Kick-off: four-wheel contest rover with a five-axis arm

Our university robotics workshop enters an outdoor rover contest each year. We need one rover a year, driven by radio. It must cross rough ground, take samples and operate panels.

**Limits.** The contest allows 50 kg without payload. With the arm folded and the wheels at any steering angle, it must fit within 1600 mm long, 900 wide and 2000 high.

**Driving.** It must reach 0.7 m/s, climb 15 degrees on firm ground and cross single stones 40 mm high. It must turn on the spot and move straight sideways to line up with a panel.

**Arm.** Payload is 2 kg. We need 1.1 m of reach from the rover's centre, and ground samples from 400 mm outside the wheels. Samples are up to 80 mm across. The loaded arm should also work on cross slopes of 10 degrees.

**What it carries.**
- Three round probes, 30 mm in diameter, 30 N together. The arm must be able to drop them into place.
- A soil drill, on the left side. Its guide has two M5 holes, 95 mm apart, one above the other.

**Seeing and being seen.** The operator needs a camera view from at least 1 m above the ground. Bystanders must see from all sides that the rover is live.

**Power and safety.** Our chargers serve 22.2 V packs. One charge must last an hour, and the pack must change in the field without tools. One red button on top must stop all motion, and the rover must then stay put on a slope. Releasing the button must not restart it.

**Environment.** Dry, dusty ground, -10 to 35 °C.

**Cost.** Materials, tooling and bought parts should stay within 14,000 euros. Processes and suppliers are open.

The designer's answer:

**What the ground and the arm ask for**

At the 50 kg limit the rover weighs 490 N, about 125 N a wheel. With the loaded arm out to one side, two wheels carry nearly everything, so I size each corner for 265 N. The drive can push about 160 N at the tread, and I let that act sideways too, against a rock.

Turning on the spot settles the steering. Skid steering needs no steering drives, but each wheel must then be dragged sideways: 0.8 × 125 N, at 494 mm from the middle against a half track of 258, asks for 191 N of drive, or 24 N m a wheel. That is above my motor's 20 N m peak, and a skid-steered rover cannot move sideways. So all four wheels steer by 90 degrees each way. Each kingpin stands over the tyre's middle, where steering only scrubs the tread: 0.8 × 265 N × 35 mm is 7.4 N m, against 17 from a size 030 worm gearbox with a NEMA 23 stepper. The worm locks itself and needs no brake.

The track is 516 mm. A turning tyre sweeps a radius of 143 mm, so the rover is 803 wide at worst. I could go 49 mm further out on each side, but the wheel's overhang from the outer pivot block would grow from 88 to 137 mm, and the bending load on the legs with it. I pay for that on cross slopes.

**Legs that keep the kingpin upright**

Rigid legs would leave a wheel hanging on every stone. A single sprung arm would lean the kingpin by 11.5 degrees at full bump. I use two parallel links of 272 mm, which give 49 mm of bump and 9 of rebound. They are sawn 20 mm square tube in nylon clamps. The lower link is welded to a diagonal brace and takes most of the sideways load. It is 6061, which keeps about 100 MPa beside a weld; I estimate 57 there from the drive's push, still to be tested. The front dampers stand outside the body, the rear ones lie inside it on rockers. Each spring is bonded to the seat on its damper's body, or the two could turn on each other and grind sand into the seat. The other end still turns a little on its retainer, so wear there has to be tested in sand.

The clamps are PA12 sintered from powder, and those that turn on a journal have bored bush seats. Nylon shrinks in the cold, so the aluminium journals are turned 0.4% under size.

The kingpin is 14 mm 42CrMo4. The drive's 160 N acts 294 mm below its root: 47 N m over 269 mm³ is 175 MPa. A rock at full speed is far worse, an estimated 145 N m, so journal and fillet are induction hardened. The knee plate is 6 mm of 7075.

**Wheels**

A 15 degree slope takes 132 N at 52 kg, or 4.1 N m a wheel. The 42 mm gearmotor gives 8 N m, and its 64 rpm at 24 V on a 250 mm tyre is 0.84 m/s. The hub runs on two bearings on a tube round the gearbox shaft, so the shaft carries torque only. The tyre is airless TPU with curved webs. I mould it, so that the webs have no printed layers that could split. For four tyres a year that mould is dear, and it is the first thing to reconsider if money runs short.

**An arm that starts 330 mm out**

With the shoulder on the slewing axis, the whole reach would hang on it. I put it at the end of a level box-section boom instead. From there the stretched arm and 2 kg bring about 4.9 kg m, or 48 N m. The shoulder drive gives 60 N m: 16 from the motor, times 72/18 teeth, less losses. On the slewing axis it would need another 7.8 kg × 0.33 m × 9.81, or 25 N m, and fail.

| Axis | Needed, N m | Rated, N m |
|---|---|---|
| Slew, on 10 degrees | 14 | 24 |
| Shoulder | 48 | 60 |
| Elbow | 18 | 31 |
| Wrist | 7 | 14 |
| Roll, load 50 mm off centre | 1 | 3.8 |

Strain wave drives on all five axes would be simplest, but the budget rules that out. Only the elbow gets one, since it also brings the forearm's main bearing. The others are stock planetary gearmotors with brakes and one spur pair each. The pinions of slew, shoulder and wrist have their own outboard bearing, which takes most of the tooth force off the motor.

The gripper's pinion drives two racks on miniature rails. 2.2 N m on an 18 mm radius is 122 N, or 61 a jaw. With rubber at 0.6, two pads hold 73 N against the sample's 20.

**Body, rack and mast**

At one rover a year I avoid moulds elsewhere. The frame is sawn 20 mm tube and slot profile, the sheets are laser cut, and most covers, clamps and housings are sintered nylon. Shafts and gears are turned, milled and hobbed. A front rack carries the probe holder, whose funnels lead into 32 mm bores. A post on the left takes the drill guide. A leaning mast behind the deck carries dome camera, radio and a white light ring.

**Power, stop and cables**

The battery is 22.2 V and 16 Ah: 355 Wh, or 355 W for the hour. The red button acts through a safety relay and a contactor, which cut every drive. The brakes close and the worms lock. Power returns only after a separate reset button is pressed.

Leg cables leave through grommets in the end walls, and the wheels' cables run down between the fork plates. Arm leads rise from the deck in free loops, long enough for both ends of the slew, and follow the arm outside under ties. Each gearmotor has a keyed plug.

**Building and servicing**

Frame and floor come first, then the lower links, electrics, dampers and finished corners. End walls, rack, deck, arm, outriggers and mast follow; the left cover's upper half slides over the outriggers before their tie goes on. The battery then goes in below it, with a strap and one plug. The left cover's lower half and the right cover come last. All covers sit on hook-and-loop pads.

**Check against the brief**

The weight savings and the wider frame that I ask for below are not yet in the model that follows, and they hold up its release. The foam strips for the side covers and the wiper seals for the legs' bushes are not in it either.

- Mass 50 kg: missed. I budgeted 45.5, but the pieces add up to 15.1 (body, mast, rack) + 4 × 7.1 (corners) + 8.7 (arm) = 52.2 kg. The corners are where to save: each must lose at least 2.2 / 4 = 0.55 kg, through a narrower tyre and rim on flatter outer spokes and a lighter steering motor. The wider frame adds an estimated 0.8 kg of rail and sheet, which body, rack and mast must lose; all these sizes have to be worked out.
- Size: met. Under 1450 long with a rear wheel turned out and its leg at full bump, 803 wide, about 1705 high at full rebound.
- 0.7 m/s: met at 22.2 V, with about 0.84 × 22.2 / 24 = 0.78. On a nearly empty pack, at 19.8 V, it is about 0.69 at rated torque. Level ground asks for less torque, so whether 0.7 is still reached there is to be tested; if not, the wheel gearmotors need a slightly faster ratio.
- 15 degree climb: torque met; grip to be tested.
- 40 mm stones: to be tested. The travel is there, but whether all wheels stay loaded is open.
- Turning on the spot and moving sideways: met. They need 62 and 90 degrees of steering. A weak spot is a rock met at full speed while moving sideways: 145 N m at the kingpin is about 490 N at the tread, and the wishbone's weld would then see 57 × 490 / 160 = 175 MPa, over its 100. The knee plate, too, yields at an estimated 450 N. So the computer holds the wheels to 0.4 m/s once they are steered past 30 degrees. The blow grows with the speed, so I estimate 490 × 0.4 / 0.84 = 233 N, or 83 MPa at the weld. At 30 degrees and full speed the sideways part is 490 × 0.5 = 245 N, or 87 MPa. To be tested.
- Reach 1.1 m with 2 kg: met, 330 + 435 + 254 + 258 = 1277 mm.
- Ground samples: met. With the upper arm at its limit of 45 degrees down, the jaws touch down up to about 900 mm out, 570 outside straight wheels.
- 80 mm samples: met, the jaws open to 100.
- Panels and radio: to be tested, both whether the 64 mm pads can work a panel's switches and how far the 5 GHz link carries.
- Loaded arm on a 10 degree cross slope: missed at full reach. I estimate that it tips there at 10 degrees, so full reach is allowed only up to 5. Up to 10, the computer must hold the sideways reach to 650 mm. To be tested. The frame must become 90 mm wider, which spreads the wheels at the same overhang and makes the rover 803 + 90 = 893 mm wide. The new tipping angle at 1.1 m has to be worked out.
- Probes and drill guide: met for fit, with bores of 32 mm and two M5 clearance holes 95 apart. Carrying the probes' 30 N over rough ground and dropping them in with the arm are to be tested.
- Camera height: met, 1169 mm.
- Light seen from all sides: to be tested, since the ring is open where the mast passes.
- 22.2 V pack: met. One hour on a charge: to be tested.
- Battery change without tools: met with the soil drill off. With the drill on its post, the cover's lower half and the pack must come out slantwise beside it: to be tested.
- Stop, hold and reset: met by the circuit; holding on a slope to be tested.
- -10 to 35 °C: to be tested.
- Dust: a weak spot. The ball bearings are sealed, but the legs' plain bushes are not: they need wiper seals, which have yet to be drawn. Without a cover the body's left side would be open to blowing sand, so it has a hook-and-loop cover too, split below the two outriggers. For the battery its lower half is pulled off, lifted over the drill guide's post and drawn out. Beside the posts the covers on both sides still leave slits up to 225 - 214 = 11 mm wide, and between the legs' pivots one of 378 - 373 = 5 mm above the floor, which foam strips must close. The fans blow inward through filter mats, or they would draw dust up through the rockers' slots in the floor; cooling at 35 °C has to be tested with covers and filters on.
- Cost: not costed. Sawn tube, laser-cut sheet, sintered nylon and stock gearmotors serve it; the tyre mould works against it. A priced parts list, with tooling, must be set against the 14,000 euros before release.

design.py (build123d, millimetres) builds the pieces and their assembly, and ends with product, the parts list, where each made piece names the folder of its shop programs. Its other words: bodies: what moves as one, the first standing still; joins: how the copies of a body hold; joints: a tree, each at 0 in the pose drawn; stops: copies that meet at the end of a range; loops: pins that close a linkage; couples: gears, screws, belts and cables; rolls: how it runs on the floor; springs: their two ends; cables: drawn only; order: each copy with the way it comes from, and how far; show: about six seconds of the product at work; along: threaded on before the wire is fixed; bends: pressed aside as the other moves; carries: the load of its use; yearly: how many are made in a year; spec: the ratings, loads, sizes and flows of such a product; drives: what moves each axis; tools: tool points with their payload. Part 1 of 6:

FILE: design.py
"""Four-wheel contest rover with a five-axis arm. The front is -x, the left side is -y."""
import math
from collections import defaultdict
from functools import cache

from build123d import *


O, X, Y, Z = (0, 0, 0), (1, 0, 0), (0, 1, 0), (0, 0, 1)
NX, NY, NZ = (-1, 0, 0), (0, -1, 0), (0, 0, -1)
BOTH = (-1, 1)
UP = (Align.CENTER, Align.CENTER, Align.MIN)
CUT = Mode.SUBTRACT

# ---- Shop standards. Every machine screw without a lock nut takes thread locker
PITCH = {3: 0.5, 4: 0.7, 5: 0.8, 6: 1.0, 10: 1.5}  # ISO 261 coarse threads
CLEAR = {3: 3.4, 4: 4.5, 5: 5.5, 6: 6.6}  # ISO 273 clearance holes
PILOT = {2.9: 2.3, 3.5: 2.8, 4.8: 3.8}  # holes for thread-forming screws
NUT = {4: (7, 5), 5: (8, 6.2), 6: (10, 7)}  # ISO 10511: across flats, height
KEYWAY = {2: (1.2, 1.0), 3: (1.8, 1.4), 4: (2.5, 1.8), 5: (3.0, 2.3), 6: (3.5, 2.8)}  # DIN 6885: depth in shaft, in hub
BEARING = {6901: (12, 24, 6, 15.8), 6802: (15, 24, 5, 17.9), 6902: (15, 28, 7, 19.2), 6804: (20, 32, 7, 23.8), 6805: (25, 37, 7, 28.8), 6005: (25, 47, 12, 32)}  # bore, outside, width, inner ring
CIRCLIP = {14: (13.4, 1.0, 3.5, 2.1, 1.7, 3.4, 3.3), 25: (23.9, 1.2, 4.4, 3.0, 2, 4, 4.2)}  # DIN 471: groove, thickness, lug, back, hole, lug width, gap
EDGE = 0.4  # lead-in on turned edges
SLIP = 0.04  # play of a machined sliding fit, off the shaft
PRESS = 0.01  # interference of a bearing in its seat
ROOM = 0.3  # play round a printed piece
TIGHT, SNUG = -0.02, 0.02  # on a reamed or bored hole: for a pressed dowel, and for a dowel or spigot that slides in
DOWEL_FLOAT = 0.6  # of the second dowel of a pair, whose hole is a slot toward the first
EDGE_BREAK = 0.2  # on both faces of the sheets that are too large to tumble
BOND = 0.1  # play of a spigot that is bonded with epoxy
TRACK_PLAY = 1  # of a stop pin across its groove
HOME_SWITCH, HOME_GAP, HOME_MAGNET = (5, 25), 1, (3, 2)  # Hall switch with a threaded barrel, and its magnet
HOME_PITCH, HOME_NUT = 0.5, (7, 2.5)  # the barrel's fine thread, M5 x 0.5, and its lock nut across flats and high
TUBE, TUBE_WALL = 20, 1.5  # square tube and slot profile
LINK_WALL, WISHBONE_WALL = 2, 3  # of the same tube in upper links, front braces and mast, and in the lower links
CRUSH_SLEEVE = (5.2, 8, TUBE - TUBE_WALL)  # carries an M5 bolt's pull across a tube
RIVET_NUT, RIVET_NUT_HEAD, RIVET_NUT_THREAD = 6, 6.9, (4.2, 8.7)  # M4, as set: hole, head, thread below the face
CLINCH, CLINCH_SHANK = {3: (4.2, 6.3, 1.5), 4: (5.4, 7.9, 2)}, 0.9  # hole, body, its height
RIVET_HOLE = 4.1
SLOT_CORE = 4.2
SLOT_SIDE = [(10, -10), (10, -3), (8.2, -3), (8.2, -5.5), (6.7, -5.5), (4, -2.8), (4, 2.8), (6.7, 5.5), (8.2, 5.5), (8.2, 3), (10, 3)]  # 20 x 20 profile, slot 6
SLOT_HOLLOW = [(2.8, -4), (5.8, -7), (8.2, -7), (8.2, -13), (5.8, -13), (2.8, -16)]  # between the two cores of the 20 x 40 profile
BACKLASH = 0.08  # of a module, on each wheel

# ---- The pose
LINK_DROP = 32
STEER_ANGLE = 21
SLEW_ANGLE = -8
UPPER_RISE, FORE_RISE, TOOL_RISE, TOOL_ROLL = 100, 40, 17, 20


def seat_of(number):
    """Bore and depth for a bearing's outer ring."""
    return BEARING[number][1] - PRESS, BEARING[number][2]


def seat_lip(number):
    """Bore of a shoulder that touches only the outer ring."""
    return math.ceil((BEARING[number][1] + BEARING[number][3]) / 2)


def sin(angle):
    return math.sin(math.radians(angle))


def cos(angle):
    return math.cos(math.radians(angle))


def tan(angle):
    return math.tan(math.radians(angle))


def ring_of(d, count, first=0, at=(0, 0)):
    """Points on a bolt circle."""
    return [(at[0] + d / 2 * cos(first + 360 * k / count), at[1] + d / 2 * sin(first + 360 * k / count)) for k in range(count)]


def level(points, z):
    return [(x, y, z) for x, y in points]


def corners(x, y):
    return [(i * x, j * y) for i in BOTH for j in BOTH]


# ---- Features, for use inside BuildPart
def rod(points, way, d, length, mode=Mode.ADD):
    with Locations(*[Plane(p, z_dir=way) for p in points]):
        Cylinder(d / 2, length, align=UP, mode=mode)


def drill(points, way, d, depth):
    rod(points, way, d, depth, CUT)


def tap(points, way, size, depth):
    """Blind threads, with the core hole three pitches deeper."""
    drill(points, way, size - PITCH[size], depth + 3 * PITCH[size])
    drill(points, way, size, depth)


def countersink(points, way, size, depth):
    """Seats for ISO 10642 heads."""
    drill(points, way, CLEAR[size], depth)
    with Locations(*[Plane(p, z_dir=way) for p in points]):
        Cone(1.12 * size, size / 2, 0.62 * size, align=UP, mode=CUT)


def nut_pocket(points, size, depth):
    with Locations(*points):
        add(Solid.extrude(Face(Wire.make_polygon(ring_of((NUT[size][0] + ROOM) / cos(30), 6))), (0, 0, depth)), mode=CUT)


def block(xs, ys, zs, mode=Mode.ADD):
    with Locations((sum(xs) / 2, sum(ys) / 2, sum(zs) / 2)):
        Box(*(abs(b - a) for a, b in (xs, ys, zs)), mode=mode)


def hub_keyway(bore, width, zs):
    block((0, bore / 2 + KEYWAY[width][1]), (-width / 2, width / 2), zs, CUT)


def shaft_keyway(d, width, length, z):
    """Seat of a form A key, on the +x side of a shaft."""
    with BuildSketch(Plane.YZ.offset(d / 2 - KEYWAY[width][0])) as seat:
        with Locations((0, z)):
            SlotOverall(length, width, rotation=90)
    extrude(seat.sketch, width, mode=CUT)


def circlip_groove(d, z):
    groove, thick = CIRCLIP[d][:2]
    revolve(half_section([(groove / 2, z), (d / 2 + 1, z), (d / 2 + 1, z + thick + 0.1), (groove / 2, z + thick + 0.1)]), Axis.Z, mode=CUT)


def dowel_seats(pair, d, z, depth):
    """A reamed hole for the first dowel, and a slot for the second that takes up the scatter of their distance."""
    drill(level(pair[:1], z), Z, d + SNUG, depth)
    extrude(dowel_slot(pair, d, Plane.XY.offset(z)), depth, mode=CUT)


def magnet_seat(r, angle, z, way):
    drill(level(ring_of(2 * r, 1, angle), z), way, HOME_MAGNET[0] + BOND, HOME_MAGNET[1])


# ---- Sketches
def outline(points, plane=Plane.XY, r=0):
    area = sum(a[0] * b[1] - b[0] * a[1] for a, b in zip(points, points[1:] + points[:1]))
    with BuildSketch(plane) as s:
        Polygon(*(points if area > 0 else points[::-1]), align=None)
        if r:
            fillet(s.vertices(), r)
    return s.sketch


def half_section(points):
    return outline(points, Plane.XZ)


def stepped(start, outside, inside=()):
    """Half section of a turned piece from its (diameter, up to z) steps, with a lead-in on each edge."""
    sides = []
    for steps in (outside, inside or [(0, outside[-1][1])]):
        starts = [start] + [z for _, z in steps]
        sides.append([(d / 2, z) for (d, end), begin in zip(steps, starts) for z in (begin, end)])
    rim, points = [Vector(p) for p in sides[0] + sides[1][::-1]], []
    for a, b, c in zip(rim[-1:] + rim, rim, rim[1:] + rim[:1]):
        if b.X and (b - a).cross(c - b).Z > 0 and min((b - a).length, (c - b).length) > 3 * EDGE:
            points += [b + (a - b).normalized() * EDGE, b + (c - b).normalized() * EDGE]
        else:
            points.append(b)
    return half_section([(p.X, p.Y) for p in points])


def teardrop(r, length, half, plane=Plane.XY, off=0):
    """A round end at the origin, and flanks that run to a square end about (length, off)."""
    ends = [(length, off + s * half) for s in BOTH]
    turns = [math.degrees(math.atan2(y, x) + s * math.acos(r / math.hypot(x, y))) for s, (x, y) in zip(BOTH, ends)]
    low, high = ((r * cos(a), r * sin(a)) for a in turns)
    with BuildSketch(plane) as s:
        with BuildLine():
            ThreePointArc(high, (-r, 0), low)
            Polyline(low, *ends, high)
        make_face()
    return s.sketch


def rounded(xs, ys, r, plane=Plane.XY):
    return outline([(xs[0], ys[0]), (xs[1], ys[0]), (xs[1], ys[1]), (xs[0], ys[1])], plane, r)


def stop_track(r, pin, ends, plane=Plane.XY):
    """The arc groove that lets a stop pin run between these angles."""
    short = math.degrees(TRACK_PLAY / 2 / r)
    with BuildSketch(plane) as s:
        SlotArc(Edge.make_circle(r, start_angle=ends[0] + short, end_angle=ends[1] - short), pin + TRACK_PLAY)
    return s.sketch


def dowel_slot(pair, d, plane=Plane.XY):
    (x0, y0), (x1, y1) = pair
    with BuildSketch(plane) as s:
        with Locations((x1, y1)):
            SlotCenterToCenter(DOWEL_FLOAT, d + SNUG, rotation=math.degrees(math.atan2(y1 - y0, x1 - x0)))
    return s.sketch


def square_tube(wall=TUBE_WALL):
    with BuildSketch(Plane.YZ) as s:
        Rectangle(TUBE, TUBE)
        Rectangle(TUBE - 2 * wall, TUBE - 2 * wall, mode=CUT)
    return s.sketch


def slot_outline(cores=1):
    """The 20 x 20 profile, or the 20 x 40 with its second core below the first."""
    side = lambda a, drop: [(round(x * cos(a) - y * sin(a), 2), round(x * sin(a) + y * cos(a) - drop, 2)) for x, y in SLOT_SIDE]
    if cores == 1:
        return [p for a in range(0, 360, 90) for p in side(a, 0)]
    return side(0, TUBE) + side(0, 0)[1:] + side(90, 0) + side(180, 0) + side(180, TUBE)[1:] + side(270, TUBE)


def slot_hollow():
    return SLOT_HOLLOW + [(-x, y) for x, y in SLOT_HOLLOW[::-1]]


def slot_profile(length, cores=1):
    """Slot profile along x."""
    extrude(outline(slot_outline(cores), Plane.YZ), length / 2, both=True)
    drill([(-length / 2, 0, -k * TUBE) for k in range(cores)], X, SLOT_CORE, length)
    if cores > 1:
        extrude(outline(slot_hollow(), Plane.YZ), length / 2, both=True, mode=CUT)


def tap_core(length, ends=BOTH):
    for end in ends:
        drill([(end * length / 2, 0, 0)], (-end, 0, 0), 5, 18)


def gear_outline(module, teeth, z):
    """Involute spur teeth of 20 degrees, one of them on +x."""
    pitch = module * teeth / 2
    base, tip, root = pitch * cos(20), pitch + 1.1 * module, pitch - 1.25 * module
    low = max(base, pitch - 0.95 * module)

    def half(r):
        involute = lambda a: math.tan(a) - a
        return math.degrees((math.pi / 2 - BACKLASH) / teeth + involute(math.radians(20)) - involute(math.acos(min(base / r, 1))))

    at = lambda r, angle: Vector(r * cos(angle), r * sin(angle), z)
    foot, edges = half(low) + math.degrees(0.1 * module / root), []
    for k in range(teeth):
        a, b = 360 * k / teeth, 360 * (k + 1) / teeth
        for s in BOTH:
            edges.append(Edge.make_three_point_arc(*(at(r, a + s * half(r)) for r in (low, pitch, tip))))
            edges.append(Edge.make_line(at(root, a + s * foot), at(low, a + s * half(low))))
        edges += [Edge.make_line(at(tip, a - half(tip)), at(tip, a + half(tip))), Edge.make_line(at(root, a + foot), at(root, b - foot))]
    face = Face(Wire(edges))
    return face if face.normal_at().Z > 0 else -face


def cut_teeth(module, teeth, zs):
    """Takes the tooth gaps out of a turned blank."""
    tip = module * (teeth + 2) / 2
    blank = Solid.make_cylinder(tip + 1, zs[1] - zs[0], Plane.XY.offset(zs[0]))
    add(blank - Solid.extrude(gear_outline(module, teeth, zs[0]), (0, 0, zs[1] - zs[0])), mode=CUT)


# ======== Standard parts
def hex_socket(af, top, depth):
    extrude(outline(ring_of(af / cos(30), 6), Plane.XY.offset(top)), -depth, mode=CUT)


def shank(d, length):
    return [(0, -length), (0.4 * d, -length), (d / 2, 0.1 * d - length)]


@cache
def make_cap_screw(d, length):
    head, key = {3: (5.5, 2.5), 4: (7, 3), 5: (8.5, 4), 6: (10, 5)}[d]  # ISO 4762
    with BuildPart() as p:
        revolve(half_section(shank(d, length) + [(d / 2, 0), (head / 2, 0), (head / 2, 0.9 * d), (0.45 * head, d), (0, d)]), Axis.Z)
        hex_socket(key, d, 0.55 * d)
    return p.part


@cache
def make_button_screw(d, length):
    head, key = {3: (5.7, 2), 4: (7.6, 2.5), 5: (9.5, 3), 6: (10.5, 4)}[d]  # ISO 7380
    dome = [(head / 2, 0), (head / 2, 0.08 * d), (0.42 * head, 0.3 * d), (0.24 * head, 0.55 * d), (0, 0.55 * d)]
    with BuildPart() as p:
        revolve(half_section(shank(d, length) + [(d / 2, 0)] + dome), Axis.Z)
        hex_socket(key, 0.55 * d, 0.33 * d)
    return p.part


@cache
def make_countersunk_screw(d, length):
    with BuildPart() as p:
        revolve(half_section(shank(d, length) + [(d / 2, -0.62 * d), (1.12 * d, 0), (0, 0)]), Axis.Z)  # ISO 10642
        hex_socket({3: 2, 4: 2.5, 5: 3, 6: 4}[d], 0, 0.44 * d)
    return p.part


@cache
def make_tapping_screw(d, length):
    head, high = 1.9 * d, 0.83 * d
    with BuildPart() as p:
        revolve(half_section([(0, -length), (0.1 * d, -length), (d / 2, 0.8 * d - length), (d / 2, 0), (head / 2, 0), (head / 2, 0.58 * high), (head / 3, high), (0, high)]), Axis.Z)
        for xs, ys in ((0.5, 0.1), (0.1, 0.5)):
            block((-xs * d, xs * d), (-ys * d, ys * d), (0.5 * high, high), CUT)
    return p.part


@cache
def make_set_screw(d, length):
    with BuildPart() as p:
        revolve(half_section(shank(d, length) + [(d / 2, 0), (0, 0)]), Axis.Z)  # ISO 4026
        hex_socket(d / 2, 0, d / 2)
    return p.part


@cache
def make_lock_nut(d):
    af, high = NUT[d]
    with BuildPart() as p:
        extrude(outline(ring_of(af / cos(30), 6)), 0.72 * high)
        rod([O], Z, 0.93 * af, high)
        drill([O], Z, d, high)
    return p.part


@cache
def make_flange_nut():
    with BuildPart() as p:
        extrude(outline(ring_of(NUT[5][0] / cos(30), 6)), 5)  # DIN 6923 M5
        revolve(half_section([(0, 0), (5.9, 0), (5.9, 1), (3.9, 1.8), (0, 1.8)]), Axis.Z)
        drill([O], Z, 5, 5)
    return p.part


@cache
def make_shaft_nut():
    with BuildPart() as p:
        extrude(outline(ring_of(16 / cos(30), 6)), 8.4)  # ISO 4032 M10
        drill([O], Z, 10, 8.4)
    return p.part


@cache
def make_switch_nut():
    with BuildPart() as p:
        extrude(outline(ring_of(HOME_NUT[0] / cos(30), 6, 30)), HOME_NUT[1])
        drill([O], Z, HOME_SWITCH[0], HOME_NUT[1])
    return p.part


@cache
def make_slot_nut():
    """z runs from the floor of the profile's slot to its mouth."""
    half = [(2.8, 0), (5.4, 2.6), (5.4, 4.1), (2.9, 4.1), (2.9, 5.6)]
    with BuildPart() as p:
        extrude(half_section(half + [(-x, z) for x, z in half[::-1]]), 6, both=True)
        drill([O], Z, 5, 5.6)
    return p.part


@cache
def make_rivet_nut():
    r, head, (top, end) = RIVET_NUT / 2, RIVET_NUT_HEAD / 2, RIVET_NUT_THREAD
    collar = [(r, -TUBE_WALL), (1.35 * r, -TUBE_WALL), (1.35 * r, -TUBE_WALL - 1.2), (r, -TUBE_WALL - 1.2)]
    with BuildPart() as p:
        revolve(half_section([(head, 0), (r, r - head), *collar, (r, -end), (2, -end), (2, -top), (2.35, -top), (2.35, 0)]), Axis.Z)
    return p.part


@cache
def make_clinch_nut(d):
    hole, body, high = CLINCH[d]
    with BuildPart() as p:
        rod([O], Z, body, high)
        rod([O], NZ, hole, CLINCH_SHANK)
        drill([(0, 0, high)], NZ, d, high + CLINCH_SHANK)
    return p.part


@cache
def make_blind_rivet(grip):
    with BuildPart() as p:
        revolve(half_section([(0, 0.5), (1.2, 0.5), (1.2, 1.7), (2.7, 1.4), (4.2, 0.6), (4.2, 0), (2, 0), (2, -grip), (2.9, -grip), (2.9, -grip - 1.6), (2.1, -grip - 4), (0, -grip - 4)]), Axis.Z)
    return p.part


@cache
def make_sleeve(bore, d, length):
    with BuildPart() as p:
        rod([O], Z, d, length)
        drill([O], Z, bore, length)
    return p.part


@cache
def make_pin(d, length):
    with BuildPart() as p:
        revolve(stepped(0, [(d, length)]), Axis.Z)
    return p.part


@cache
def make_inner_ring(number):
    bore, _, width, ring = BEARING[number]
    return make_sleeve(bore, ring, width)


@cache
def make_outer_ring(number):
    _, outside, width, ring = BEARING[number]
    relief = [(ring / 2 + 0.03, width - 0.3), (ring / 2 + 0.03, 0.3)]  # the seals lie below the faces
    land = outside / 2 - (outside - ring) / 4
    with BuildPart() as p:
        revolve(half_section([(land, 0.3), (land, 0), (outside / 2, 0), (outside / 2, width), (land, width), (land, width - 0.3), *relief]), Axis.Z)
    return p.part


@cache
def make_bush(bore, d, length, flange, thick):
    with BuildPart() as p:
        rod([O], Z, flange, thick)
        rod([O], NZ, d, length - thick)
        drill([(0, 0, thick)], NZ, bore + SLIP, length)
    return p.part


@cache
def make_key(width, length):
    with BuildPart() as p:
        with BuildSketch():
            SlotOverall(length, width)  # DIN 6885 A
        extrude(amount=width)
        chamfer(p.edges().group_by(Axis.Z)[0] + p.edges().group_by(Axis.Z)[-1], 0.3)
    return p.part


@cache
def make_square_key(width, length):
    with BuildPart() as p:
        Box(length, width, width, align=UP)  # DIN 6885 B
        chamfer(p.edges().filter_by(Axis.X), 0.3)
    return p.part


@cache
def make_circlip(d):
    groove, thick, lug, back, hole, wide, gap = CIRCLIP[d]
    inner, eye, hanging = groove / 2, (gap + wide) / 2, (Align.CENTER, Align.MAX)
    with BuildPart() as p:
        with BuildSketch() as flat:
            with Locations((0, 0.2 * back)):
                Circle(inner + 0.8 * back)
            with Locations(*[(s * eye, -0.6 * inner) for s in BOTH]):
                Rectangle(wide, inner + lug, align=hanging)
            Circle(inner + lug, mode=Mode.INTERSECT)
            Circle(inner, mode=CUT)
            Rectangle(gap, inner + 2 * lug, align=hanging, mode=CUT)
            fillet(flat.vertices(), 0.15 * back)
            with Locations(*[(s * eye, -math.sqrt((inner + lug - hole) ** 2 - eye**2)) for s in BOTH]):
                Circle(hole / 2, mode=CUT)
        extrude(amount=thick)
    return p.part


@cache
def make_standoff(d, af, length, stud):
    with BuildPart() as p:
        extrude(outline(ring_of(af / cos(30), 6)), length)
        rod([O], NZ, d, stud)
        drill([(0, 0, length)], NZ, d, min(3 * d, length - 1))
    return p.part


# ======== Planetary gearmotors; the face is z = 0 and the keyed shaft points up
# diameter, gearbox, motor, brake and encoder, pilot, screw circle, screw, shaft, its length, key, its length
GEARMOTOR = {42: (42, 60, 66, 28, 28, 35, 4, 12, 36, 4, 16), 38: (38, 56, 52, 22, 20, 30, 3, 12, 30, 4, 22), 32: (32, 32, 32, 16, 16, 26, 3, 8, 22, 2, 12), 26: (26, 28, 32, 12, 10, 20, 3, 6, 19, 2, 10)}
MOTOR_PILOT_H, MOTOR_THREAD, SHAFT_ROOT, CARRIER_T = 2, 7, 12, 2
MOTOR_PLUG, PLUG_THREAD, PLUG_ROOM = {42: 12, 38: 12, 32: 8}, 4, 4  # keyed circular plugs to IEC 61076-2, and the room round their rings in a cover
PLUG_RING, PLUG_LENGTH = {12: (15, 13), 8: (10, 9)}, {12: 45, 8: 32}  # M12 and M8, straight and moulded on
CRIMP_PLUG, CRIMP_DEPTH = (3.5, 13.5, 7.5), 5  # the smallest motor takes a flat plug of 8 poles at 1.5 pitch
WHEEL_SOCKET = 98  # behind the wheel motor's face, where its plug stays clear of the knee clamp at every steering angle
TAIL_SCREWS = ring_of(20, 2, 90)  # in the back of the 38 mm motor, for its cover
BRIDGE_BEARING, BRIDGE_HALF, BRIDGE_FOOT, BRIDGE_LIP, BRIDGE_SINK = 6802, 15.5, (16.5, 28.5), 1.5, 6  # outboard bearing of a pinion
BRIDGE_SCREWS, BRIDGE_DOWELS, BRIDGE_DOWEL_DEPTH, PINION_STEP = 4.5, 11.5, 6, 1


def motor_screws(size, at=(0, 0)):
    return ring_of(GEARMOTOR[size][5], 4, 0 if size == 42 else 45, at)


@cache
def make_gearmotor(size):
    d, gearbox, motor, _, pilot, _, screw, shaft = GEARMOTOR[size][:8]
    with BuildPart() as p:
        revolve(stepped(-gearbox - motor, [(d - 3, -gearbox), (d, 0), (pilot, MOTOR_PILOT_H)]), Axis.Z)
        drill([(0, 0, MOTOR_PILOT_H)], NZ, shaft + 0.1, SHAFT_ROOT + MOTOR_PILOT_H + 0.1)
        drill([(0, 0, -SHAFT_ROOT - 0.1)], Z, 2 * shaft + 0.2, CARRIER_T + 0.2)
        drill(level(motor_screws(size), 0), NZ, screw, MOTOR_THREAD)
        if size == 42:
            drill([motor_socket(size)], NX, MOTOR_PLUG[size], PLUG_THREAD + 1)
    return p.part


def motor_socket(size):
    """The socket looks along x: out of the can of the wheel motor, and out of the encoder of the others."""
    d, gearbox, motor, encoder = GEARMOTOR[size][:4]
    return (d - 3) / 2, 0, -WHEEL_SOCKET if size == 42 else -gearbox - motor - min(8, encoder / 2)


def plug_reach(size):
    """From a motor's axis to where the lead leaves its plug."""
    return motor_socket(size)[0] + (PLUG_LENGTH[MOTOR_PLUG[size]] if size in MOTOR_PLUG else CRIMP_PLUG[2] - CRIMP_DEPTH)


def cover_hole(thread):
    return PLUG_RING[thread][0] + PLUG_ROOM


@cache
def make_gearmotor_encoder(size):
    (d, gearbox, motor, encoder), at = GEARMOTOR[size][:4], motor_socket(size)
    with BuildPart() as p:
        revolve(stepped(-gearbox - motor - encoder, [(d - 3, -gearbox - motor)]), Axis.Z)
        if size == 26:
            extrude(centred(CRIMP_PLUG, 0.5, Plane(at, x_dir=Z, z_dir=X)), -CRIMP_DEPTH, mode=CUT)
        elif size != 42:
            drill([at], NX, MOTOR_PLUG[size], PLUG_THREAD + 1)
        if size == 38:
            drill(level(TAIL_SCREWS, -gearbox - motor - encoder), Z, 3, 6)
    return p.part


@cache
def make_motor_plug(thread):
    (ring, grip), length = PLUG_RING[thread], PLUG_LENGTH[thread]
    with BuildPart() as p:
        revolve(stepped(-PLUG_THREAD, [(thread, 0), (ring, grip), (ring - 1, length - 10), (ring - 4, length)]), Axis.Z)
    return p.part


@cache
def make_crimp_plug():
    with BuildPart() as p:
        extrude(centred(CRIMP_PLUG, 0.5, Plane.XY.offset(-CRIMP_DEPTH)), CRIMP_PLUG[2])
    return p.part


@cache
def make_gearmotor_shaft(size):
    shaft, length, key, key_length = GEARMOTOR[size][7:]
    with BuildPart() as p:
        revolve(stepped(-SHAFT_ROOT, [(2 * shaft, CARRIER_T - SHAFT_ROOT), (shaft - 0.02, length)]), Axis.Z)  # with the planet carrier behind its bearings
        block((0, shaft / 2 + key - KEYWAY[key][0]), (0.01 - key / 2, key / 2 - 0.01), (length - 1 - key_length, length - 1))
    return p.part


def pinion(size, module, teeth, face, hub_d, hub_length):
    """A keyed pinion for a gearmotor's shaft, with a set screw in the hub above its teeth."""
    shaft, key = GEARMOTOR[size][7], GEARMOTOR[size][9]
    with BuildPart() as p:
        revolve(stepped(0, [(module * (teeth + 2), face), (hub_d, face + hub_length)], [(shaft, face + hub_length)]), Axis.Z)
        cut_teeth(module, teeth, (0, face))
        hub_keyway(shaft, key, (0, face + hub_length))
        drill([(0, 0, face + hub_length / 2)], NX, 3, hub_d)
    return p.part


def borne_pinion(teeth, face):
    """A keyed pinion for the 32 mm gearmotor, with a journal above its teeth for the bridge's bearing."""
    (journal, _, width, ring), shaft, key = BEARING[BRIDGE_BEARING], GEARMOTOR[32][7], GEARMOTOR[32][9]
    top = face + PINION_STEP + width
    with BuildPart() as p:
        revolve(stepped(0, [(teeth + 2, face), (ring - 0.4, face + PINION_STEP), (journal + PRESS, top)], [(shaft, top)]), Axis.Z)
        cut_teeth(1, teeth, (0, face))
        hub_keyway(shaft, key, (0, top))
    return p.part


def bridge_holes(y, x=0):
    return [(x + sum(BRIDGE_FOOT) / 2, s * y) for s in BOTH]


def bridge_height(rise):
    return rise + BEARING[BRIDGE_BEARING][2] + BRIDGE_LIP


def pinion_bridge(rise):
    """Stands on the motor's plate behind the pinion, and holds its bearing so high above the plate."""
    (seat, width), top = seat_of(BRIDGE_BEARING), bridge_height(rise)
    with BuildPart() as p:
        extrude(teardrop(BRIDGE_HALF, BRIDGE_FOOT[1], BRIDGE_HALF), top, dir=Z)
        block((-BRIDGE_HALF, BRIDGE_FOOT[0]), (-BRIDGE_HALF, BRIDGE_HALF), (0, rise), CUT)
        drill([(0, 0, rise)], Z, seat, width)
        drill([O], Z, seat_lip(BRIDGE_BEARING), top)
        drill(level(bridge_holes(BRIDGE_SCREWS), 0), Z, CLEAR[4], top)
        drill(level(bridge_holes(BRIDGE_SCREWS), top), NZ, 7.5, BRIDGE_SINK)
        dowel_seats(bridge_holes(BRIDGE_DOWELS), 3, 0, BRIDGE_DOWEL_DEPTH)
        drill(level(bridge_holes(BRIDGE_DOWELS)[:1], 0), Z, 3 + SNUG, top)
    return p.part


def bridge_seat(x):
    """The holes for a 32 mm gearmotor's pilot and its bridge, in a plate."""
    pierce([(x, 0)], GEARMOTOR[32][4] + SNUG)
    pierce(bridge_holes(BRIDGE_SCREWS, x), 4)
    pierce(bridge_holes(BRIDGE_DOWELS, x), 3 + TIGHT)


# ======== Body
FRAME_X, FRAME_Y, FRAME_LOW, FRAME_TOP = 245, 180, 352, 570
SIDE_Y, END_X = FRAME_Y - TUBE / 2, FRAME_X - TUBE / 2  # centre lines of the outer tubes
LOW_Z, TOP_Z = FRAME_LOW + TUBE / 2, FRAME_TOP - TUBE / 2
POST_Z, POST_LENGTH = (LOW_Z + TOP_Z) / 2, TOP_Z - LOW_Z - TUBE
CROSS_LENGTH, KEEL_LENGTH = 2 * (FRAME_Y - TUBE), 2 * (FRAME_X - TUBE)
KEEL_Y, DECK_RAIL_X, DECK_RAIL_H = 60, 31, 2 * TUBE
FLOOR_T, WALL_T, SIDE_COVER_T, DECK_T, GUSSET_T = 1, 1, 0.8, 1.5, 5
FLOOR_Z, DECK_Z, WALL_X = FRAME_LOW + TUBE + FLOOR_T, FRAME_TOP + DECK_T, FRAME_X + WALL_T
TOP_PIVOT, LOW_PIVOT = (232, 548), (74, 337)  # of the legs' links
STUB_SCREWS = 31  # the two screws of a body pivot, apart
TOP_GUSSET_BOLTS = [(174, TOP_Z), (188, TOP_Z), (END_X, 498), (END_X, 484)]
LOW_GUSSET_BOLTS = [(200, LOW_Z), (214, LOW_Z), (END_X, 383), (END_X, 397)]
GUSSET_END = 8  # beyond the last bolt
DAMPER_TOP = (END_X, 440)
PILLOW_BOLTS, PILLOW_FOOT = 22, 10
PILLOW_X = [s * (LOW_PIVOT[0] + k * PILLOW_BOLTS) for s in BOTH for k in BOTH]
DECK_SCREWS_X, END_SCREWS_Y, WALL_SCREWS_Z = (-150, 0, 150), 92, (412, 466, 535)
PEDESTAL_BOLTS, ANCHOR_BOLTS = corners(DECK_RAIL_X, 18), (-8, 8)
HOOK_PAD, HOOK_X, HOOK_Z = (50, 18, 1.5), 138, 445  # hook-and-loop pads of the side covers
COVER_SPLIT = 474  # the left cover is split here, so far below the outriggers that its lower half can be lifted over the drill post
COVER_LOW = [(113, 378), (113, FRAME_LOW), (188, FRAME_LOW), (188, 374), (214, 408), (214, 456), (FRAME_X, 456), (FRAME_X, COVER_SPLIT)]
COVER_TOP = [(222, COVER_SPLIT), (222, 502), (192, 532), (192, 547), (163, 547), (163, FRAME_TOP)]
OUTRIGGER_X, OUTRIGGER_Y, OUTRIGGER_Z, OUTRIGGER_SCREWS = 60, (-300, -146), 518, 15
BEAM_Y, DRILL_POST_Z = (-230, 200), (268, 393)
BEAM_Z = FRAME_LOW - TUBE / 2
RACK_Y, RACK_Z, STAY_Z = KEEL_Y, FLOOR_Z + TUBE / 2, 538
RACK_BOLTS = (-205, -160)  # the rack's rails run on into the body, over the keel
GROMMET, DECK_GROMMET, PLATE_GROMMET = (16, 12, 21, 18, 2, WALL_T), (8, 5, 12, 10.5, 1.5, DECK_T), (12, 8, 16, 14, 2, 3)  # hole, bore, outer and inner flange, their thickness, panel
WALL_GROMMETS, RACK_GROMMET, MAST_GROMMET = [(-125, 400), (125, 400)], (0, 432), (40, 446)
ROCKER_SLOT = ((54, 116), (KEEL_Y - 22, KEEL_Y - 8))
# electrics on the floor but for the battery
BATTERY, BATTERY_AT, CRADLE_T = (220, 72, 58), (61, -140), 6.5
CRADLE_SCREWS = [(BATTERY_AT[0] + s * 80, BATTERY_AT[1] + BATTERY[1] / 2 + 10) for s in BOTH]
BOARD, BOARD_AT, BOARD_HOLES, STANDOFF = (130, 84, 1.6), (-125, 115), corners(60, 37), 12
BOARD_Z = FLOOR_Z - FLOOR_T + STANDOFF
BOARD_INLET, BOARD_FUSES = (-52, 0), {"FRONT": -36, "REAR": -12, "ARM": 12, "STEER": 36}
BOARD_OUTLETS = {name: [(x, -31)] for name, x in BOARD_FUSES.items()}  # one for each cable
BOARD_OUTLETS["ARM"] = [(BOARD_FUSES["ARM"], y) for y in (-26, -35)]  # boom, elbow
BOARD_OUTLETS["STEER"] = [(BOARD_FUSES["STEER"] + x, y) for x in (0, 12) for y in (-26, -35)]
BOARD_BUS = [(x, 12) for x in range(4, 59, 9)]  # CAN sockets: in, boom, elbow, and the four steering drives
MODULES = {  # size, and the places of their middles
    "Computer": ((116, 90, 42), [(140, 112)]), "Motor driver": ((74, 52, 18), [(-165, 0), (178, 0)]), "Converter": ((74, 60, 28), [(10, 106)]),
    "Network switch": ((90, 56, 22), [(-50, 0)]), "Contactor": ((44, 44, 58), [(-180, -95)]), "Main fuse": ((66, 36, 24), [(-104, -88)]), "Safety relay": ((76, 36, 23), [(-160, -139)])}
LUG, LUG_T = 8, 2
BATTERY_PLUG, BATTERY_SOCKET = (10, 21, 22), (22, 10)  # XT90; its place along the fuse block, and its depth
# on the deck
DISPLAY_X, DISPLAY_FRAME, DISPLAY_WINDOW, DISPLAY = -149, (146, 184, 3), (96, 150), (104, 164, 12)
PANEL, PANEL_Y = (146, 64, 2), 127
SWITCHES, SWITCH_D = (-35, 30), 19
SOCKETS, SOCKET_D, SOCKET_H = (-35, 0, 35), 16, 14
COWL_X, COWL_Y, COWL, COWL_NECK = 163, (-126, -42, 42, 126), (104, 66, 14), (84, 54, 8)
FAN, FAN_T, FAN_GUARD_T, FAN_SCREWS = 50, 10, 2, [(-20, -20), (20, 20)]
FAN_FILTER_T = 3
FAN_DROP = DECK_T + FAN_FILTER_T + FAN_GUARD_T + FAN_T  # from the deck's top to the fans' underside
STOP_AT, STOP_BOX, STOP_BASE_H, STOP_H, STOP_SCREWS = (25, -112), 68, 27, 53, [(-20, -27), (20, 27)]
PUCK_AT, PUCK_D, PUCK_STUD = (8, 117), 46, 12
STOP_ENTRY, SPINDLE_HOLE = (-16, 0), 40  # cable ways in the deck
CAMERA_X, CAMERA_RISE, CAMERA, CAMERA_FOOT = -195, 36, 28, 5.5
CAMERA_SCREW, CAMERA_PEG, CAMERA_LEAD = (DECK_SCREWS_X[0], SIDE_Y), (CAMERA_X + 10, SIDE_Y), (-62, 148)
PEG_D = 4.2
DECK_LEADS = [CAMERA_LEAD, (50, 68), (0, 52)]  # camera, slewing motor and its home switch


def lug_screws(size, at=(0, 0)):
    return [(at[0] + s * (size[0] + LUG) / 2, at[1]) for s in BOTH]


def module_screws(name, at=(0, 0)):
    return lug_screws(MODULES[name][0], at)


def cover_screws(size, at=(0, 0)):
    return [(at[0] + x, at[1] + y) for x, y in corners(size[0] / 2 - 6, size[1] / 2 - 6)]


def floor_nuts():
    return CRADLE_SCREWS + [q for name, (_, places) in MODULES.items() for at in places for q in module_screws(name, at)]


def board_feet():
    return [(BOARD_AT[0] + x, BOARD_AT[1] + y) for x, y in BOARD_HOLES]


def deck_nuts():
    return cover_screws(DISPLAY_FRAME, (DISPLAY_X, 0)) + [q for s in BOTH for q in cover_screws(PANEL, (DISPLAY_X, s * PANEL_Y))]


def deck_screws():
    return [(x, s * SIDE_Y) for x in DECK_SCREWS_X for s in BOTH] + corners(END_X, END_SCREWS_Y + TUBE)


def outrigger_screws():
    return [s * OUTRIGGER_X + k * OUTRIGGER_SCREWS for s in BOTH for k in BOTH]


def across(xs, d):
    """Holes along y through a tube that lies along x."""
    drill([(x, -TUBE / 2, 0) for x in xs], Y, d, TUBE)


def down(xs, d, depth=TUBE):
    drill([(x, 0, TUBE / 2) for x in xs], NZ, d, depth)


def on_face(xs, out):
    return [Vector(x, 0, 0) + Vector(out) * TUBE / 2 for x in xs]


def rivet_nut_seats(xs, out):
    """Holes in the wall that looks this way, sunk so that the nuts lie flush."""
    drill(on_face(xs, out), -Vector(out), RIVET_NUT, TUBE_WALL)
    with Locations(*[Plane(p, z_dir=-Vector(out)) for p in on_face(xs, out)]):
        Cone(RIVET_NUT_HEAD / 2, RIVET_NUT / 2, (RIVET_NUT_HEAD - RIVET_NUT) / 2, align=UP, mode=CUT)


def sleeved_holes(xs, out):
    """For M5 bolts: the sleeve passes the wall that looks this way, and stands on the other."""
    drill(on_face(xs, out), -Vector(out), CLEAR[5], TUBE)
    drill(on_face(xs, out), -Vector(out), CRUSH_SLEEVE[1] + 0.1, TUBE_WALL)


@cache
def make_top_rail():
    """y points outward."""
    with BuildPart() as p:
        extrude(square_tube(), FRAME_X, both=True)
        rivet_nut_seats([s * x for x, _ in TOP_GUSSET_BOLTS[:2] for s in BOTH], Y)
        rivet_nut_seats(DECK_SCREWS_X, Z)
        sleeved_holes([s * DECK_RAIL_X for s in BOTH], Y)
        sleeved_holes(outrigger_screws(), Z)
        drill([(s * TOP_PIVOT[0], TUBE / 2, TOP_PIVOT[1] + STUB_SCREWS / 2 - TOP_Z) for s in BOTH], NY, CLEAR[5], TUBE_WALL)  # room for the tips of the stubs' screws
    return p.part


@cache
def make_low_rail():
    """y points outward."""
    with BuildPart() as p:
        extrude(square_tube(), FRAME_X, both=True)
        rivet_nut_seats([s * x for x, _ in LOW_GUSSET_BOLTS[:2] for s in BOTH], Y)
        sleeved_holes([s * END_X for s in BOTH], Y)
        sleeved_holes([0, *PILLOW_X], Z)
    return p.part


def post(hand):
    """x points up, z to the end wall, and hand times y to the gussets."""
    out, inward = (0, hand, 0), (0, -hand, 0)
    with BuildPart() as p:
        extrude(square_tube(), POST_LENGTH / 2, both=True)
        rivet_nut_seats([z - POST_Z for _, z in TOP_GUSSET_BOLTS[2:] + LOW_GUSSET_BOLTS[2:]], out)
        rivet_nut_seats([z - POST_Z for z in WALL_SCREWS_Z], Z)
        sleeved_holes([DAMPER_TOP[1] - POST_Z], inward)
        drill([(TOP_PIVOT[1] - STUB_SCREWS / 2 - POST_Z, hand * TUBE / 2, TOP_PIVOT[0] - END_X)], inward, CLEAR[5], TUBE_WALL)
    return p.part


@cache
def make_left_hand_post():
    return post(1)


@cache
def make_right_hand_post():
    return post(-1)


@cache
def make_end_tube():
    with BuildPart() as p:
        extrude(square_tube(), CROSS_LENGTH / 2, both=True)
        rivet_nut_seats([s * (END_SCREWS_Y + TUBE) for s in BOTH], Z)
        rivet_nut_seats([s * END_SCREWS_Y for s in BOTH], Y)
        sleeved_holes([0], NY)
    return p.part


@cache
def make_end_rail():
    with BuildPart() as p:
        slot_profile(CROSS_LENGTH)
        tap_core(CROSS_LENGTH)
        across([-KEEL_Y, 0, KEEL_Y], CLEAR[5])
    return p.part


@cache
def make_keel_rail():
    with BuildPart() as p:
        slot_profile(KEEL_LENGTH)
        tap_core(KEEL_LENGTH)
        down([*PILLOW_X, *RACK_BOLTS], CLEAR[5])
    return p.part


@cache
def make_deck_rail():
    with BuildPart() as p:
        slot_profile(CROSS_LENGTH, 2)
        tap_core(CROSS_LENGTH)
        down([y for _, y in PEDESTAL_BOLTS[:2]], CLEAR[5], DECK_RAIL_H)
        drill([(x, -TUBE / 2, -TUBE) for x in ANCHOR_BOLTS], Y, CLEAR[5], TUBE)
    return p.part


@cache
def make_top_gusset():
    x0, z0 = TOP_GUSSET_BOLTS[0][0] - GUSSET_END, TOP_GUSSET_BOLTS[3][1] - GUSSET_END
    x1, z1, web = FRAME_X - TUBE, FRAME_TOP - TUBE, 30
    with BuildPart() as p:
        extrude(outline([(x0, FRAME_TOP), (x0, z1), (x1 - web, z1), (x1 - web, z1 - web / 2), (x1, z1 - 1.5 * web), (x1, z0), (FRAME_X, z0), (FRAME_X, FRAME_TOP)], r=2), GUSSET_T / 2, both=True)
        drill(level(TOP_GUSSET_BOLTS, -GUSSET_T), Z, CLEAR[4], 2 * GUSSET_T)
        drill(level(ring_of(STUB_SCREWS, 2, 90, TOP_PIVOT), -GUSSET_T), Z, 5, 2 * GUSSET_T)
        pierce([TOP_PIVOT], TOP_SPIGOT + SNUG)
    return p.part


@cache
def make_low_gusset():
    x0, z1 = LOW_GUSSET_BOLTS[0][0] - GUSSET_END, LOW_GUSSET_BOLTS[3][1] + GUSSET_END
    with BuildPart() as p:
        extrude(outline([(x0, FRAME_LOW), (FRAME_X, FRAME_LOW), (FRAME_X, z1), (FRAME_X - TUBE, z1), (x0, FRAME_LOW + TUBE)], r=3), GUSSET_T / 2, both=True)
        drill(level(LOW_GUSSET_BOLTS, -GUSSET_T), Z, CLEAR[4], 2 * GUSSET_T)
        drill([(END_X, LOW_Z, -GUSSET_T)], Z, CLEAR[5], 2 * GUSSET_T)
    return p.part


def pierce(points, d):
    """Holes through a plate that lies about z = 0."""
    drill(level(points, -TUBE), Z, d, 2 * TUBE)


def window(sketch):
    extrude(sketch, TUBE, both=True, mode=CUT)


@cache
def make_floor():
    x, y = FRAME_X - TUBE - ROOM, FRAME_Y - TUBE - ROOM
    quarter = [(FRAME_X, y), (x, y), (x, FRAME_Y)]
    rim = [(i * a, j * b) for i, j in ((1, 1), (-1, 1), (-1, -1), (1, -1)) for a, b in quarter[::i * j]]
    with BuildPart() as p:
        extrude(outline(rim), FLOOR_T / 2, both=True)
        pierce([(x, s * y) for x in PILLOW_X for y in (KEEL_Y, SIDE_Y) for s in BOTH] + [(0, s * SIDE_Y) for s in BOTH] + [(x, s * RACK_Y) for x in RACK_BOLTS for s in BOTH], CLEAR[5])
        pierce(floor_nuts() + board_feet(), CLINCH[3][0])
        for s in BOTH:
            window(rounded(ROCKER_SLOT[0], [s * y for y in ROCKER_SLOT[1]], 3))
    return p.part


def wall_screws():
    return [(s * SIDE_Y, z) for s in BOTH for z in WALL_SCREWS_Z] + [(s * END_SCREWS_Y, TOP_Z) for s in BOTH]


def end_wall(grommets):
    extrude(rounded((-FRAME_Y, FRAME_Y), (FRAME_LOW, FRAME_TOP), 2), WALL_T / 2, both=True)
    pierce(wall_screws(), CLEAR[4])
    pierce([(s * KEEL_Y, LOW_Z) for s in BOTH], CLEAR[5])
    pierce(grommets, GROMMET[0])


def rail_windows():
    half = TUBE / 2 + ROOM
    for s in BOTH:
        window(rounded((s * RACK_Y - half, s * RACK_Y + half), (RACK_Z - half, RACK_Z + half), 0))


@cache
def make_front_wall():
    with BuildPart() as p:
        end_wall(WALL_GROMMETS + [RACK_GROMMET])
        pierce([(0, STAY_Z)], CLEAR[6])
        rail_windows()
    return p.part


@cache
def make_rear_wall():
    with BuildPart() as p:
        end_wall(WALL_GROMMETS + [MAST_GROMMET])
        pierce([(0, LOW_Z), (0, TOP_Z)], CLEAR[5])
    return p.part


def cover_sheet(half):
    extrude(outline(half + [(-x, z) for x, z in half[::-1]], r=2), SIDE_COVER_T / 2, both=True)


@cache
def make_side_cover():
    with BuildPart() as p:
        cover_sheet(COVER_LOW + COVER_TOP)
        pierce([(s * DECK_RAIL_X, TOP_Z) for s in BOTH], 11)
    return p.part


@cache
def make_lower_cover():
    """The half of the left cover that comes off for the battery."""
    with BuildPart() as p:
        cover_sheet(COVER_LOW)
    return p.part


@cache
def make_upper_cover():
    """The half of the left cover that the outriggers pass through."""
    half = TUBE / 2 + ROOM
    with BuildPart() as p:
        cover_sheet([(222, COVER_SPLIT + 1)] + COVER_TOP[1:])
        pierce([(s * DECK_RAIL_X, TOP_Z) for s in BOTH], 11)
        for s in BOTH:
            window(rounded((s * OUTRIGGER_X - half, s * OUTRIGGER_X + half), (OUTRIGGER_Z - half, OUTRIGGER_Z + half), 0))
    return p.part


@cache
def make_deck():
    with BuildPart() as p:
        extrude(rounded((-WALL_X, WALL_X), (-FRAME_Y, FRAME_Y), 3), DECK_T / 2, both=True)
        pierce(deck_screws() + [(STOP_AT[0] + x, STOP_AT[1] + y) for x, y in STOP_SCREWS] + [(COWL_X + x, c + y) for c in COWL_Y for x, y in FAN_SCREWS], CLEAR[4])
        pierce(PEDESTAL_BOLTS + [(x, -SIDE_Y) for x in outrigger_screws()], CLEAR[5])
        pierce(deck_nuts(), CLINCH[3][0])
        pierce([CAMERA_PEG], PEG_D)
        pierce([(COWL_X, y) for y in COWL_Y], FAN - 6)
        pierce([PUCK_AT, (STOP_AT[0] + STOP_ENTRY[0], STOP_AT[1])], PUCK_STUD + 0.5)
        pierce([(0, 0)], SPINDLE_HOLE)
        pierce(DECK_LEADS, DECK_GROMMET[0])
        window(rounded([DISPLAY_X + s * (DISPLAY[0] / 2 + 1) for s in BOTH], [s * (DISPLAY[1] / 2 + 1) for s in BOTH], 1))
        for side in BOTH:
            window(rounded([DISPLAY_X + s * (PANEL[0] / 2 - 14) for s in BOTH], [side * PANEL_Y + s * (PANEL[1] / 2 - 12) for s in BOTH], 5))
    return p.part


def centred(size, r, plane=Plane.XY):
    return rounded((-size[0] / 2, size[0] / 2), (-size[1] / 2, size[1] / 2), r, plane)


@cache
def make_display_frame():
    with BuildPart() as p:
        extrude(centred(DISPLAY_FRAME, 4), DISPLAY_FRAME[2] / 2, both=True)
        window(centred(DISPLAY_WINDOW, 2))
        pierce(cover_screws(DISPLAY_FRAME), CLEAR[3])
    return p.part

def panel(places, d):
    with BuildPart() as p:
        extrude(centred(PANEL, 4), PANEL[2] / 2, both=True)
        pierce(cover_screws(PANEL), CLEAR[3])
        pierce([(x, 0) for x in places], d + 0.1)
    return p.part


@cache
def make_switch_panel():
    return panel(SWITCHES, SWITCH_D)


@cache
def make_socket_panel():
    return panel(SOCKETS, SOCKET_D)


@cache
def make_fan_cowl():
    with BuildPart() as p:
        extrude(centred(COWL_NECK, 8), COWL_NECK[2])
        extrude(centred(COWL, 16, Plane.XY.offset(COWL_NECK[2])), COWL[2] - COWL_NECK[2])
        chamfer(p.edges().group_by(Axis.Z)[-1], 1.5)
        block((-COWL[0] / 2 + 5, COWL[0] / 2 - 5), (-15, 15), (0, COWL[2] - 2), CUT)  # the air enters under both ends
        drill([O], Z, FAN - 6, COWL[2] - 2)
        for s in BOTH:
            block((s * 26, s * (COWL_NECK[0] / 2 - 3)), (4 - COWL_NECK[1] / 2, COWL_NECK[1] / 2 - 4), (0, COWL[2] - 2), CUT)
        drill(level(FAN_SCREWS, 0), Z, PILOT[3.5], COWL[2] - 2)
    return p.part


@cache
def make_camera_bracket():
    screw = CAMERA_SCREW[0] - CAMERA_X
    with BuildPart() as p:
        extrude(half_section([(-6, 0), (screw + 7, 0), (screw + 7, CAMERA_FOOT), (14, CAMERA_FOOT), (14, CAMERA_RISE + CAMERA - 4), (8, CAMERA_RISE + CAMERA - 4), (8, CAMERA_RISE - 4)]), 9, both=True)
        rod([(CAMERA_PEG[0] - CAMERA_X, 0, 0)], NZ, PEG_D - ROOM, DECK_T - ROOM)
        drill([(screw, 0, 0)], Z, CLEAR[4], CAMERA_FOOT)
        drill([(8, 0, CAMERA_RISE + CAMERA / 2 + s * 5) for s in BOTH], X, CLEAR[3], 6)
    return p.part


@cache
def make_battery_cradle():
    x, y = BATTERY[0] / 2 + ROOM, BATTERY[1] / 2 + ROOM
    with BuildPart() as p:
        block((-x - 3, x + 3), (-y - 3, y + 16), (0, 3))
        block((-x - 3, x + 3), (-y - 3, y + 3), (0, CRADLE_T + 3))
        block((-x, x), (-y, y), (CRADLE_T, CRADLE_T + 3), CUT)
        for s in BOTH:
            block((s * 16, s * (x - 8)), (-y + 14, y - 8), (0, CRADLE_T), CUT)
        block((-STRAP_W / 2 - 1, STRAP_W / 2 + 1), (-y - 3, y + 3), (CRADLE_T, CRADLE_T + 3), CUT)
        block((-STRAP_W / 2 - 1, STRAP_W / 2 + 1), (-y - 3, y + 16), (0, 3), CUT)  # the strap passes underneath
        drill([(u - BATTERY_AT[0], -SIDE_Y - BATTERY_AT[1], 0) for u in (0, PILLOW_X[0], *PILLOW_X[2:])], Z, 11, CRADLE_T - 3)  # over the bolt heads
        drill([(u - BATTERY_AT[0], v - BATTERY_AT[1], 0) for u, v in CRADLE_SCREWS], Z, CLEAR[3], 3)
    return p.part


@cache
def make_drill_beam():
    middle = sum(BEAM_Y) / 2
    with BuildPart() as p:
        slot_profile(BEAM_Y[1] - BEAM_Y[0])
        tap_core(BEAM_Y[1] - BEAM_Y[0], [-1])
        down([s * SIDE_Y - middle for s in BOTH], CLEAR[5])
    return p.part


@cache
def make_drill_post():
    with BuildPart() as p:
        extrude(square_tube(), (DRILL_POST_Z[1] - DRILL_POST_Z[0]) / 2, both=True)
        sleeved_holes([BEAM_Z - sum(DRILL_POST_Z) / 2], Z)
        across([-50, 45], CLEAR[5])  # take the soil drill's guide
    return p.part


@cache
def make_outrigger():
    with BuildPart() as p:
        slot_profile(OUTRIGGER_Y[1] - OUTRIGGER_Y[0])
        tap_core(OUTRIGGER_Y[1] - OUTRIGGER_Y[0])
    return p.part


@cache
def make_outrigger_hanger():
    top, back, half = FRAME_TOP - TUBE - OUTRIGGER_Z, OUTRIGGER_Y[1] + SIDE_Y, TUBE / 2 + 0.15
    with BuildPart() as p:
        extrude(half_section([(-14, -14), (14, -14), (14, 4), (22, 14), (22, top), (-22, top), (-22, 14), (-14, 4)]), TUBE / 2, both=True)
        block((-14, 14), (0, back + 4), (-14, 14))
        block((-half, half), (-TUBE / 2, back), (-half, half), CUT)
        drill([O], Y, CLEAR[5], back + 4)
        drill([(s * OUTRIGGER_SCREWS, 0, top) for s in BOTH], NZ, PILOT[4.8], 18)
    return p.part


@cache
def make_outrigger_tie():
    with BuildPart() as p:
        extrude(centred((2 * OUTRIGGER_X + TUBE, TUBE + 2), 2), 1, both=True)
        window(centred((2 * OUTRIGGER_X - TUBE, TUBE - 5), 2))
        pierce([(s * OUTRIGGER_X, 0) for s in BOTH], CLEAR[5])
    return p.part


@cache
def make_power_board():
    with BuildPart() as p:
        extrude(centred(BOARD, 0), BOARD[2])
        pierce(BOARD_HOLES, 3.2)
    return p.part


# ---- Bought electrics
STRAP_W, STRAP_T = 12, 1.2
P_CLIP = (11, 4.2, 2.6)  # for a 6 mm cable: from the cable to the screw and to the seat, and both legs' thickness


def lugged(size, lug_width):
    extrude(centred(size, 3), size[2])
    extrude(centred((size[0] + 2 * LUG, lug_width), 2), LUG_T)
    pierce(lug_screws(size), CLEAR[3])


@cache
def make_module(name):
    size = MODULES[name][0]
    with BuildPart() as p:
        lugged(size, 24)
        if name == "Main fuse":
            extrude(centred(BATTERY_PLUG, 2, Plane((BATTERY_SOCKET[0], 0, size[2]))), -BATTERY_SOCKET[1], mode=CUT)
    return p.part


@cache
def make_battery_plug():
    with BuildPart() as p:
        extrude(centred(BATTERY_PLUG, 2), BATTERY_PLUG[2])
    return p.part


@cache
def make_battery():
    with BuildPart() as p:
        Box(*BATTERY, align=UP)
        fillet(p.edges(), 5)
    return p.part


@cache
def make_battery_strap():
    with BuildPart() as p:
        for grow, mode in ((STRAP_T, Mode.ADD), (0, CUT)):
            y = BATTERY[1] / 2 + 3 + ROOM + grow
            rim = [(-y, 3 - grow), (y, 3 - grow), (y, CRADLE_T + 3), (BATTERY[1] / 2 + grow, CRADLE_T + BATTERY[2] + grow), (-BATTERY[1] / 2 - grow, CRADLE_T + BATTERY[2] + grow), (-y, CRADLE_T + 3)]
            extrude(outline(rim, Plane.YZ), STRAP_W / 2, both=True, mode=mode)
    return p.part


@cache
def make_hook_pad():
    with BuildPart() as p:
        Box(*HOOK_PAD, align=UP)
    return p.part


@cache
def make_grommet(hole, bore, flange, lip, thick, panel):
    with BuildPart() as p:
        rod([O], Z, flange, thick)
        rod([(0, 0, -panel)], NZ, lip, thick)
        fillet(p.edges(), 0.4 * thick)
        rod([O], NZ, hole, panel)
        drill([(0, 0, thick)], NZ, bore, panel + 2 * thick)
        fillet(p.edges().filter_by(GeomType.CIRCLE).filter_by(lambda e: abs(e.radius - bore / 2) < 0.01), 0.2 * thick)
    return p.part


@cache
def make_display():
    with BuildPart() as p:
        extrude(centred(DISPLAY, 2), -DISPLAY[2])
    return p.part


@cache
def make_panel_part(d, head, rise, depth):
    """A switch, socket or aerial whose threaded barrel goes through a panel."""
    with BuildPart() as p:
        revolve(stepped(-depth, [(d, 0), (head, 3), (head - 5, rise)]), Axis.Z)
    return p.part


@cache
def make_panel_nut(d):
    with BuildPart() as p:
        extrude(outline(ring_of((d + 4) / cos(30), 6)), 3)
        drill([O], Z, d, 3)
    return p.part


@cache
def make_fan():
    with BuildPart() as p:
        extrude(centred((FAN, FAN), 4), FAN_T)
        drill([O], Z, FAN - 3, FAN_T)
        rod([O], Z, 22, FAN_T - 1)
        with PolarLocations(0, 3):
            Box(FAN - 2, 3, 2, align=UP)
        pierce(FAN_SCREWS, 4.3)
    return p.part


@cache
def make_fan_guard():
    with BuildSketch() as gaps:
        for r in (23, 17, 11):
            Circle(r)
            Circle(r - 4.6, mode=CUT)
        for angle in (0, 90):
            Rectangle(FAN, 1.6, angle, mode=CUT)
    with BuildPart() as p:
        extrude(centred((FAN, FAN), 4) - gaps.sketch, FAN_GUARD_T)
        pierce(FAN_SCREWS, 4.3)
    return p.part


@cache
def make_fan_filter():
    with BuildPart() as p:
        extrude(centred((FAN, FAN), 4), FAN_FILTER_T)
        pierce(FAN_SCREWS, 4.3)
    return p.part


@cache
def make_p_clip():
    with BuildPart() as p:
        rod([(0, -5, P_CLIP[1])], Y, 2 * P_CLIP[1], 10)
        block((0, P_CLIP[0] + 5), (-5, 5), (0, P_CLIP[2]))
        drill([(0, -5, P_CLIP[1])], Y, 6, 10)
        pierce([(P_CLIP[0], 0)], 4.4)
    return p.part


@cache
def make_stop_base():
    with BuildPart() as p:
        extrude(centred((STOP_BOX, STOP_BOX), 6), STOP_BASE_H)
        extrude(centred((STOP_BOX - 5, STOP_BOX - 5), 4, Plane.XY.offset(2.5)), STOP_BASE_H, mode=CUT)
        rod(level(STOP_SCREWS, 0), Z, 10, 10)
        drill(level(STOP_SCREWS, 0), Z, 4, 8)
        drill(level([STOP_ENTRY], 0), Z, PUCK_STUD, 3)
        drill([(-STOP_BOX / 2, 0, 13.5)], X, 20.4, 1.2)  # M20 knock-out
    return p.part


@cache
def make_stop_lid():
    with BuildPart() as p:
        extrude(centred((STOP_BOX, STOP_BOX), 6, Plane.XY.offset(STOP_BASE_H)), STOP_H - STOP_BASE_H)
        fillet(p.edges().group_by(Axis.Z)[-1], 3)
        extrude(centred((STOP_BOX - 5, STOP_BOX - 5), 4), STOP_H - 2.5, mode=CUT)
        drill([O], Z, 22, STOP_H)
    return p.part


@cache
def make_stop_collar():
    with BuildPart() as p:
        revolve(stepped(STOP_H - 40, [(22, STOP_H), (29.5, STOP_H + 20)]), Axis.Z)
    return p.part


@cache
def make_stop_head():
    with BuildPart() as p:
        revolve(half_section([(0, STOP_H + 20), (15, STOP_H + 20), (16, STOP_H + 28), (20, STOP_H + 31), (20, STOP_H + 35), (14, STOP_H + 38), (0, STOP_H + 39)]), Axis.Z)
    return p.part


@cache
def make_deck_camera():
    with BuildPart() as p:
        extrude(centred((CAMERA, CAMERA), 3), 24)
        rod([(0, 0, 24)], Z, 15, 9)
        drill([(0, 0, 33)], NZ, 11, 1.5)
        drill([(s * 5, 0, 0) for s in BOTH], Z, 3, 6)
    return p.part


# ======== Legs. Sizes are for the right rear corner: x runs outward along the rover, y outward across it
LINK = 272
SEAT_Y = FRAME_Y + GUSSET_T  # the plane that the pivots seat on
CLAMP_R, CLAMP_REACH, CLAMP_HALF, CLAMP_Z = 36, 82, 21, (1, 48)
CLAMP_BOLTS, SOCKET_START, TUBE_MID = (51, 66), 40, 25
CLAMP_GROOVES, GROOVE_W, CLAMP_WALL, CLAMP_RIBS = (7, 20, 33), 9, 3, (-14, 10, 32, 51, 66)
LINK_Y, LINK_TUBE = SEAT_Y + TUBE_MID, LINK - 2 * SOCKET_START
STUB_HEAD, STUB_LENGTH, STUB_HEAD_T, STUB_SEAT = 54, 45, 4, 45
KNEE_BUSH, TOP_BUSH = (30, 34, 16, 42, 2), (40, 44, 14, 52, 2)  # bore, outside, length, flange, its thickness
SHAFT_BUSH, SHAFT_D = (16, 18, 17, 24, 1), 15.95
BUSH_SEATS, BUSH_PRESS = (2.25, STUB_LENGTH - 2.25), 0.06  # both bushes of a clamp are pressed into one bore, which is bored after sintering
STUB_PLAY = 0.004  # of a journal's diameter: the bush closes as it is pressed in, and its nylon clamp shrinks in the cold
KNEE_SPIGOT, TOP_SPIGOT, SPIGOT_H = 12, 16, 4.5  # locate the stubs in their plates
SHIM = (16, 22, 1)  # DIN 988, chosen from 0.2 to 2 thick so that the wishbone straddles its blocks with 0.2 of play
KNEE_SCREWS = 20
TOP_KNEE, LOW_KNEE = ((x + LINK * cos(LINK_DROP), z - LINK * sin(LINK_DROP)) for x, z in (TOP_PIVOT, LOW_PIVOT))
EYE_T, EYE_R, SHAFT_FLATS = 8, 14, 12
EYE_Y = KEEL_Y - TUBE / 2 - SHAFT_BUSH[4] - 0.1 - SHIM[2] - EYE_T / 2
SHAFT_END = EYE_Y - EYE_T / 2 + 0.3 - SEAT_Y
BRACE_START, BRACE_ANGLE = 47, 37  # the toe ends 9 short of the knee clamp, which leaves room for its 3 mm fillet weld
REAR_BRACE = (30, 3)  # width and wall: it brings the whole moment of the leg to the rocker
BRACE_RISE = LINK_Y - TUBE / 2 - EYE_Y - EYE_T / 2
BRACE_LENGTH = BRACE_RISE / cos(BRACE_ANGLE)
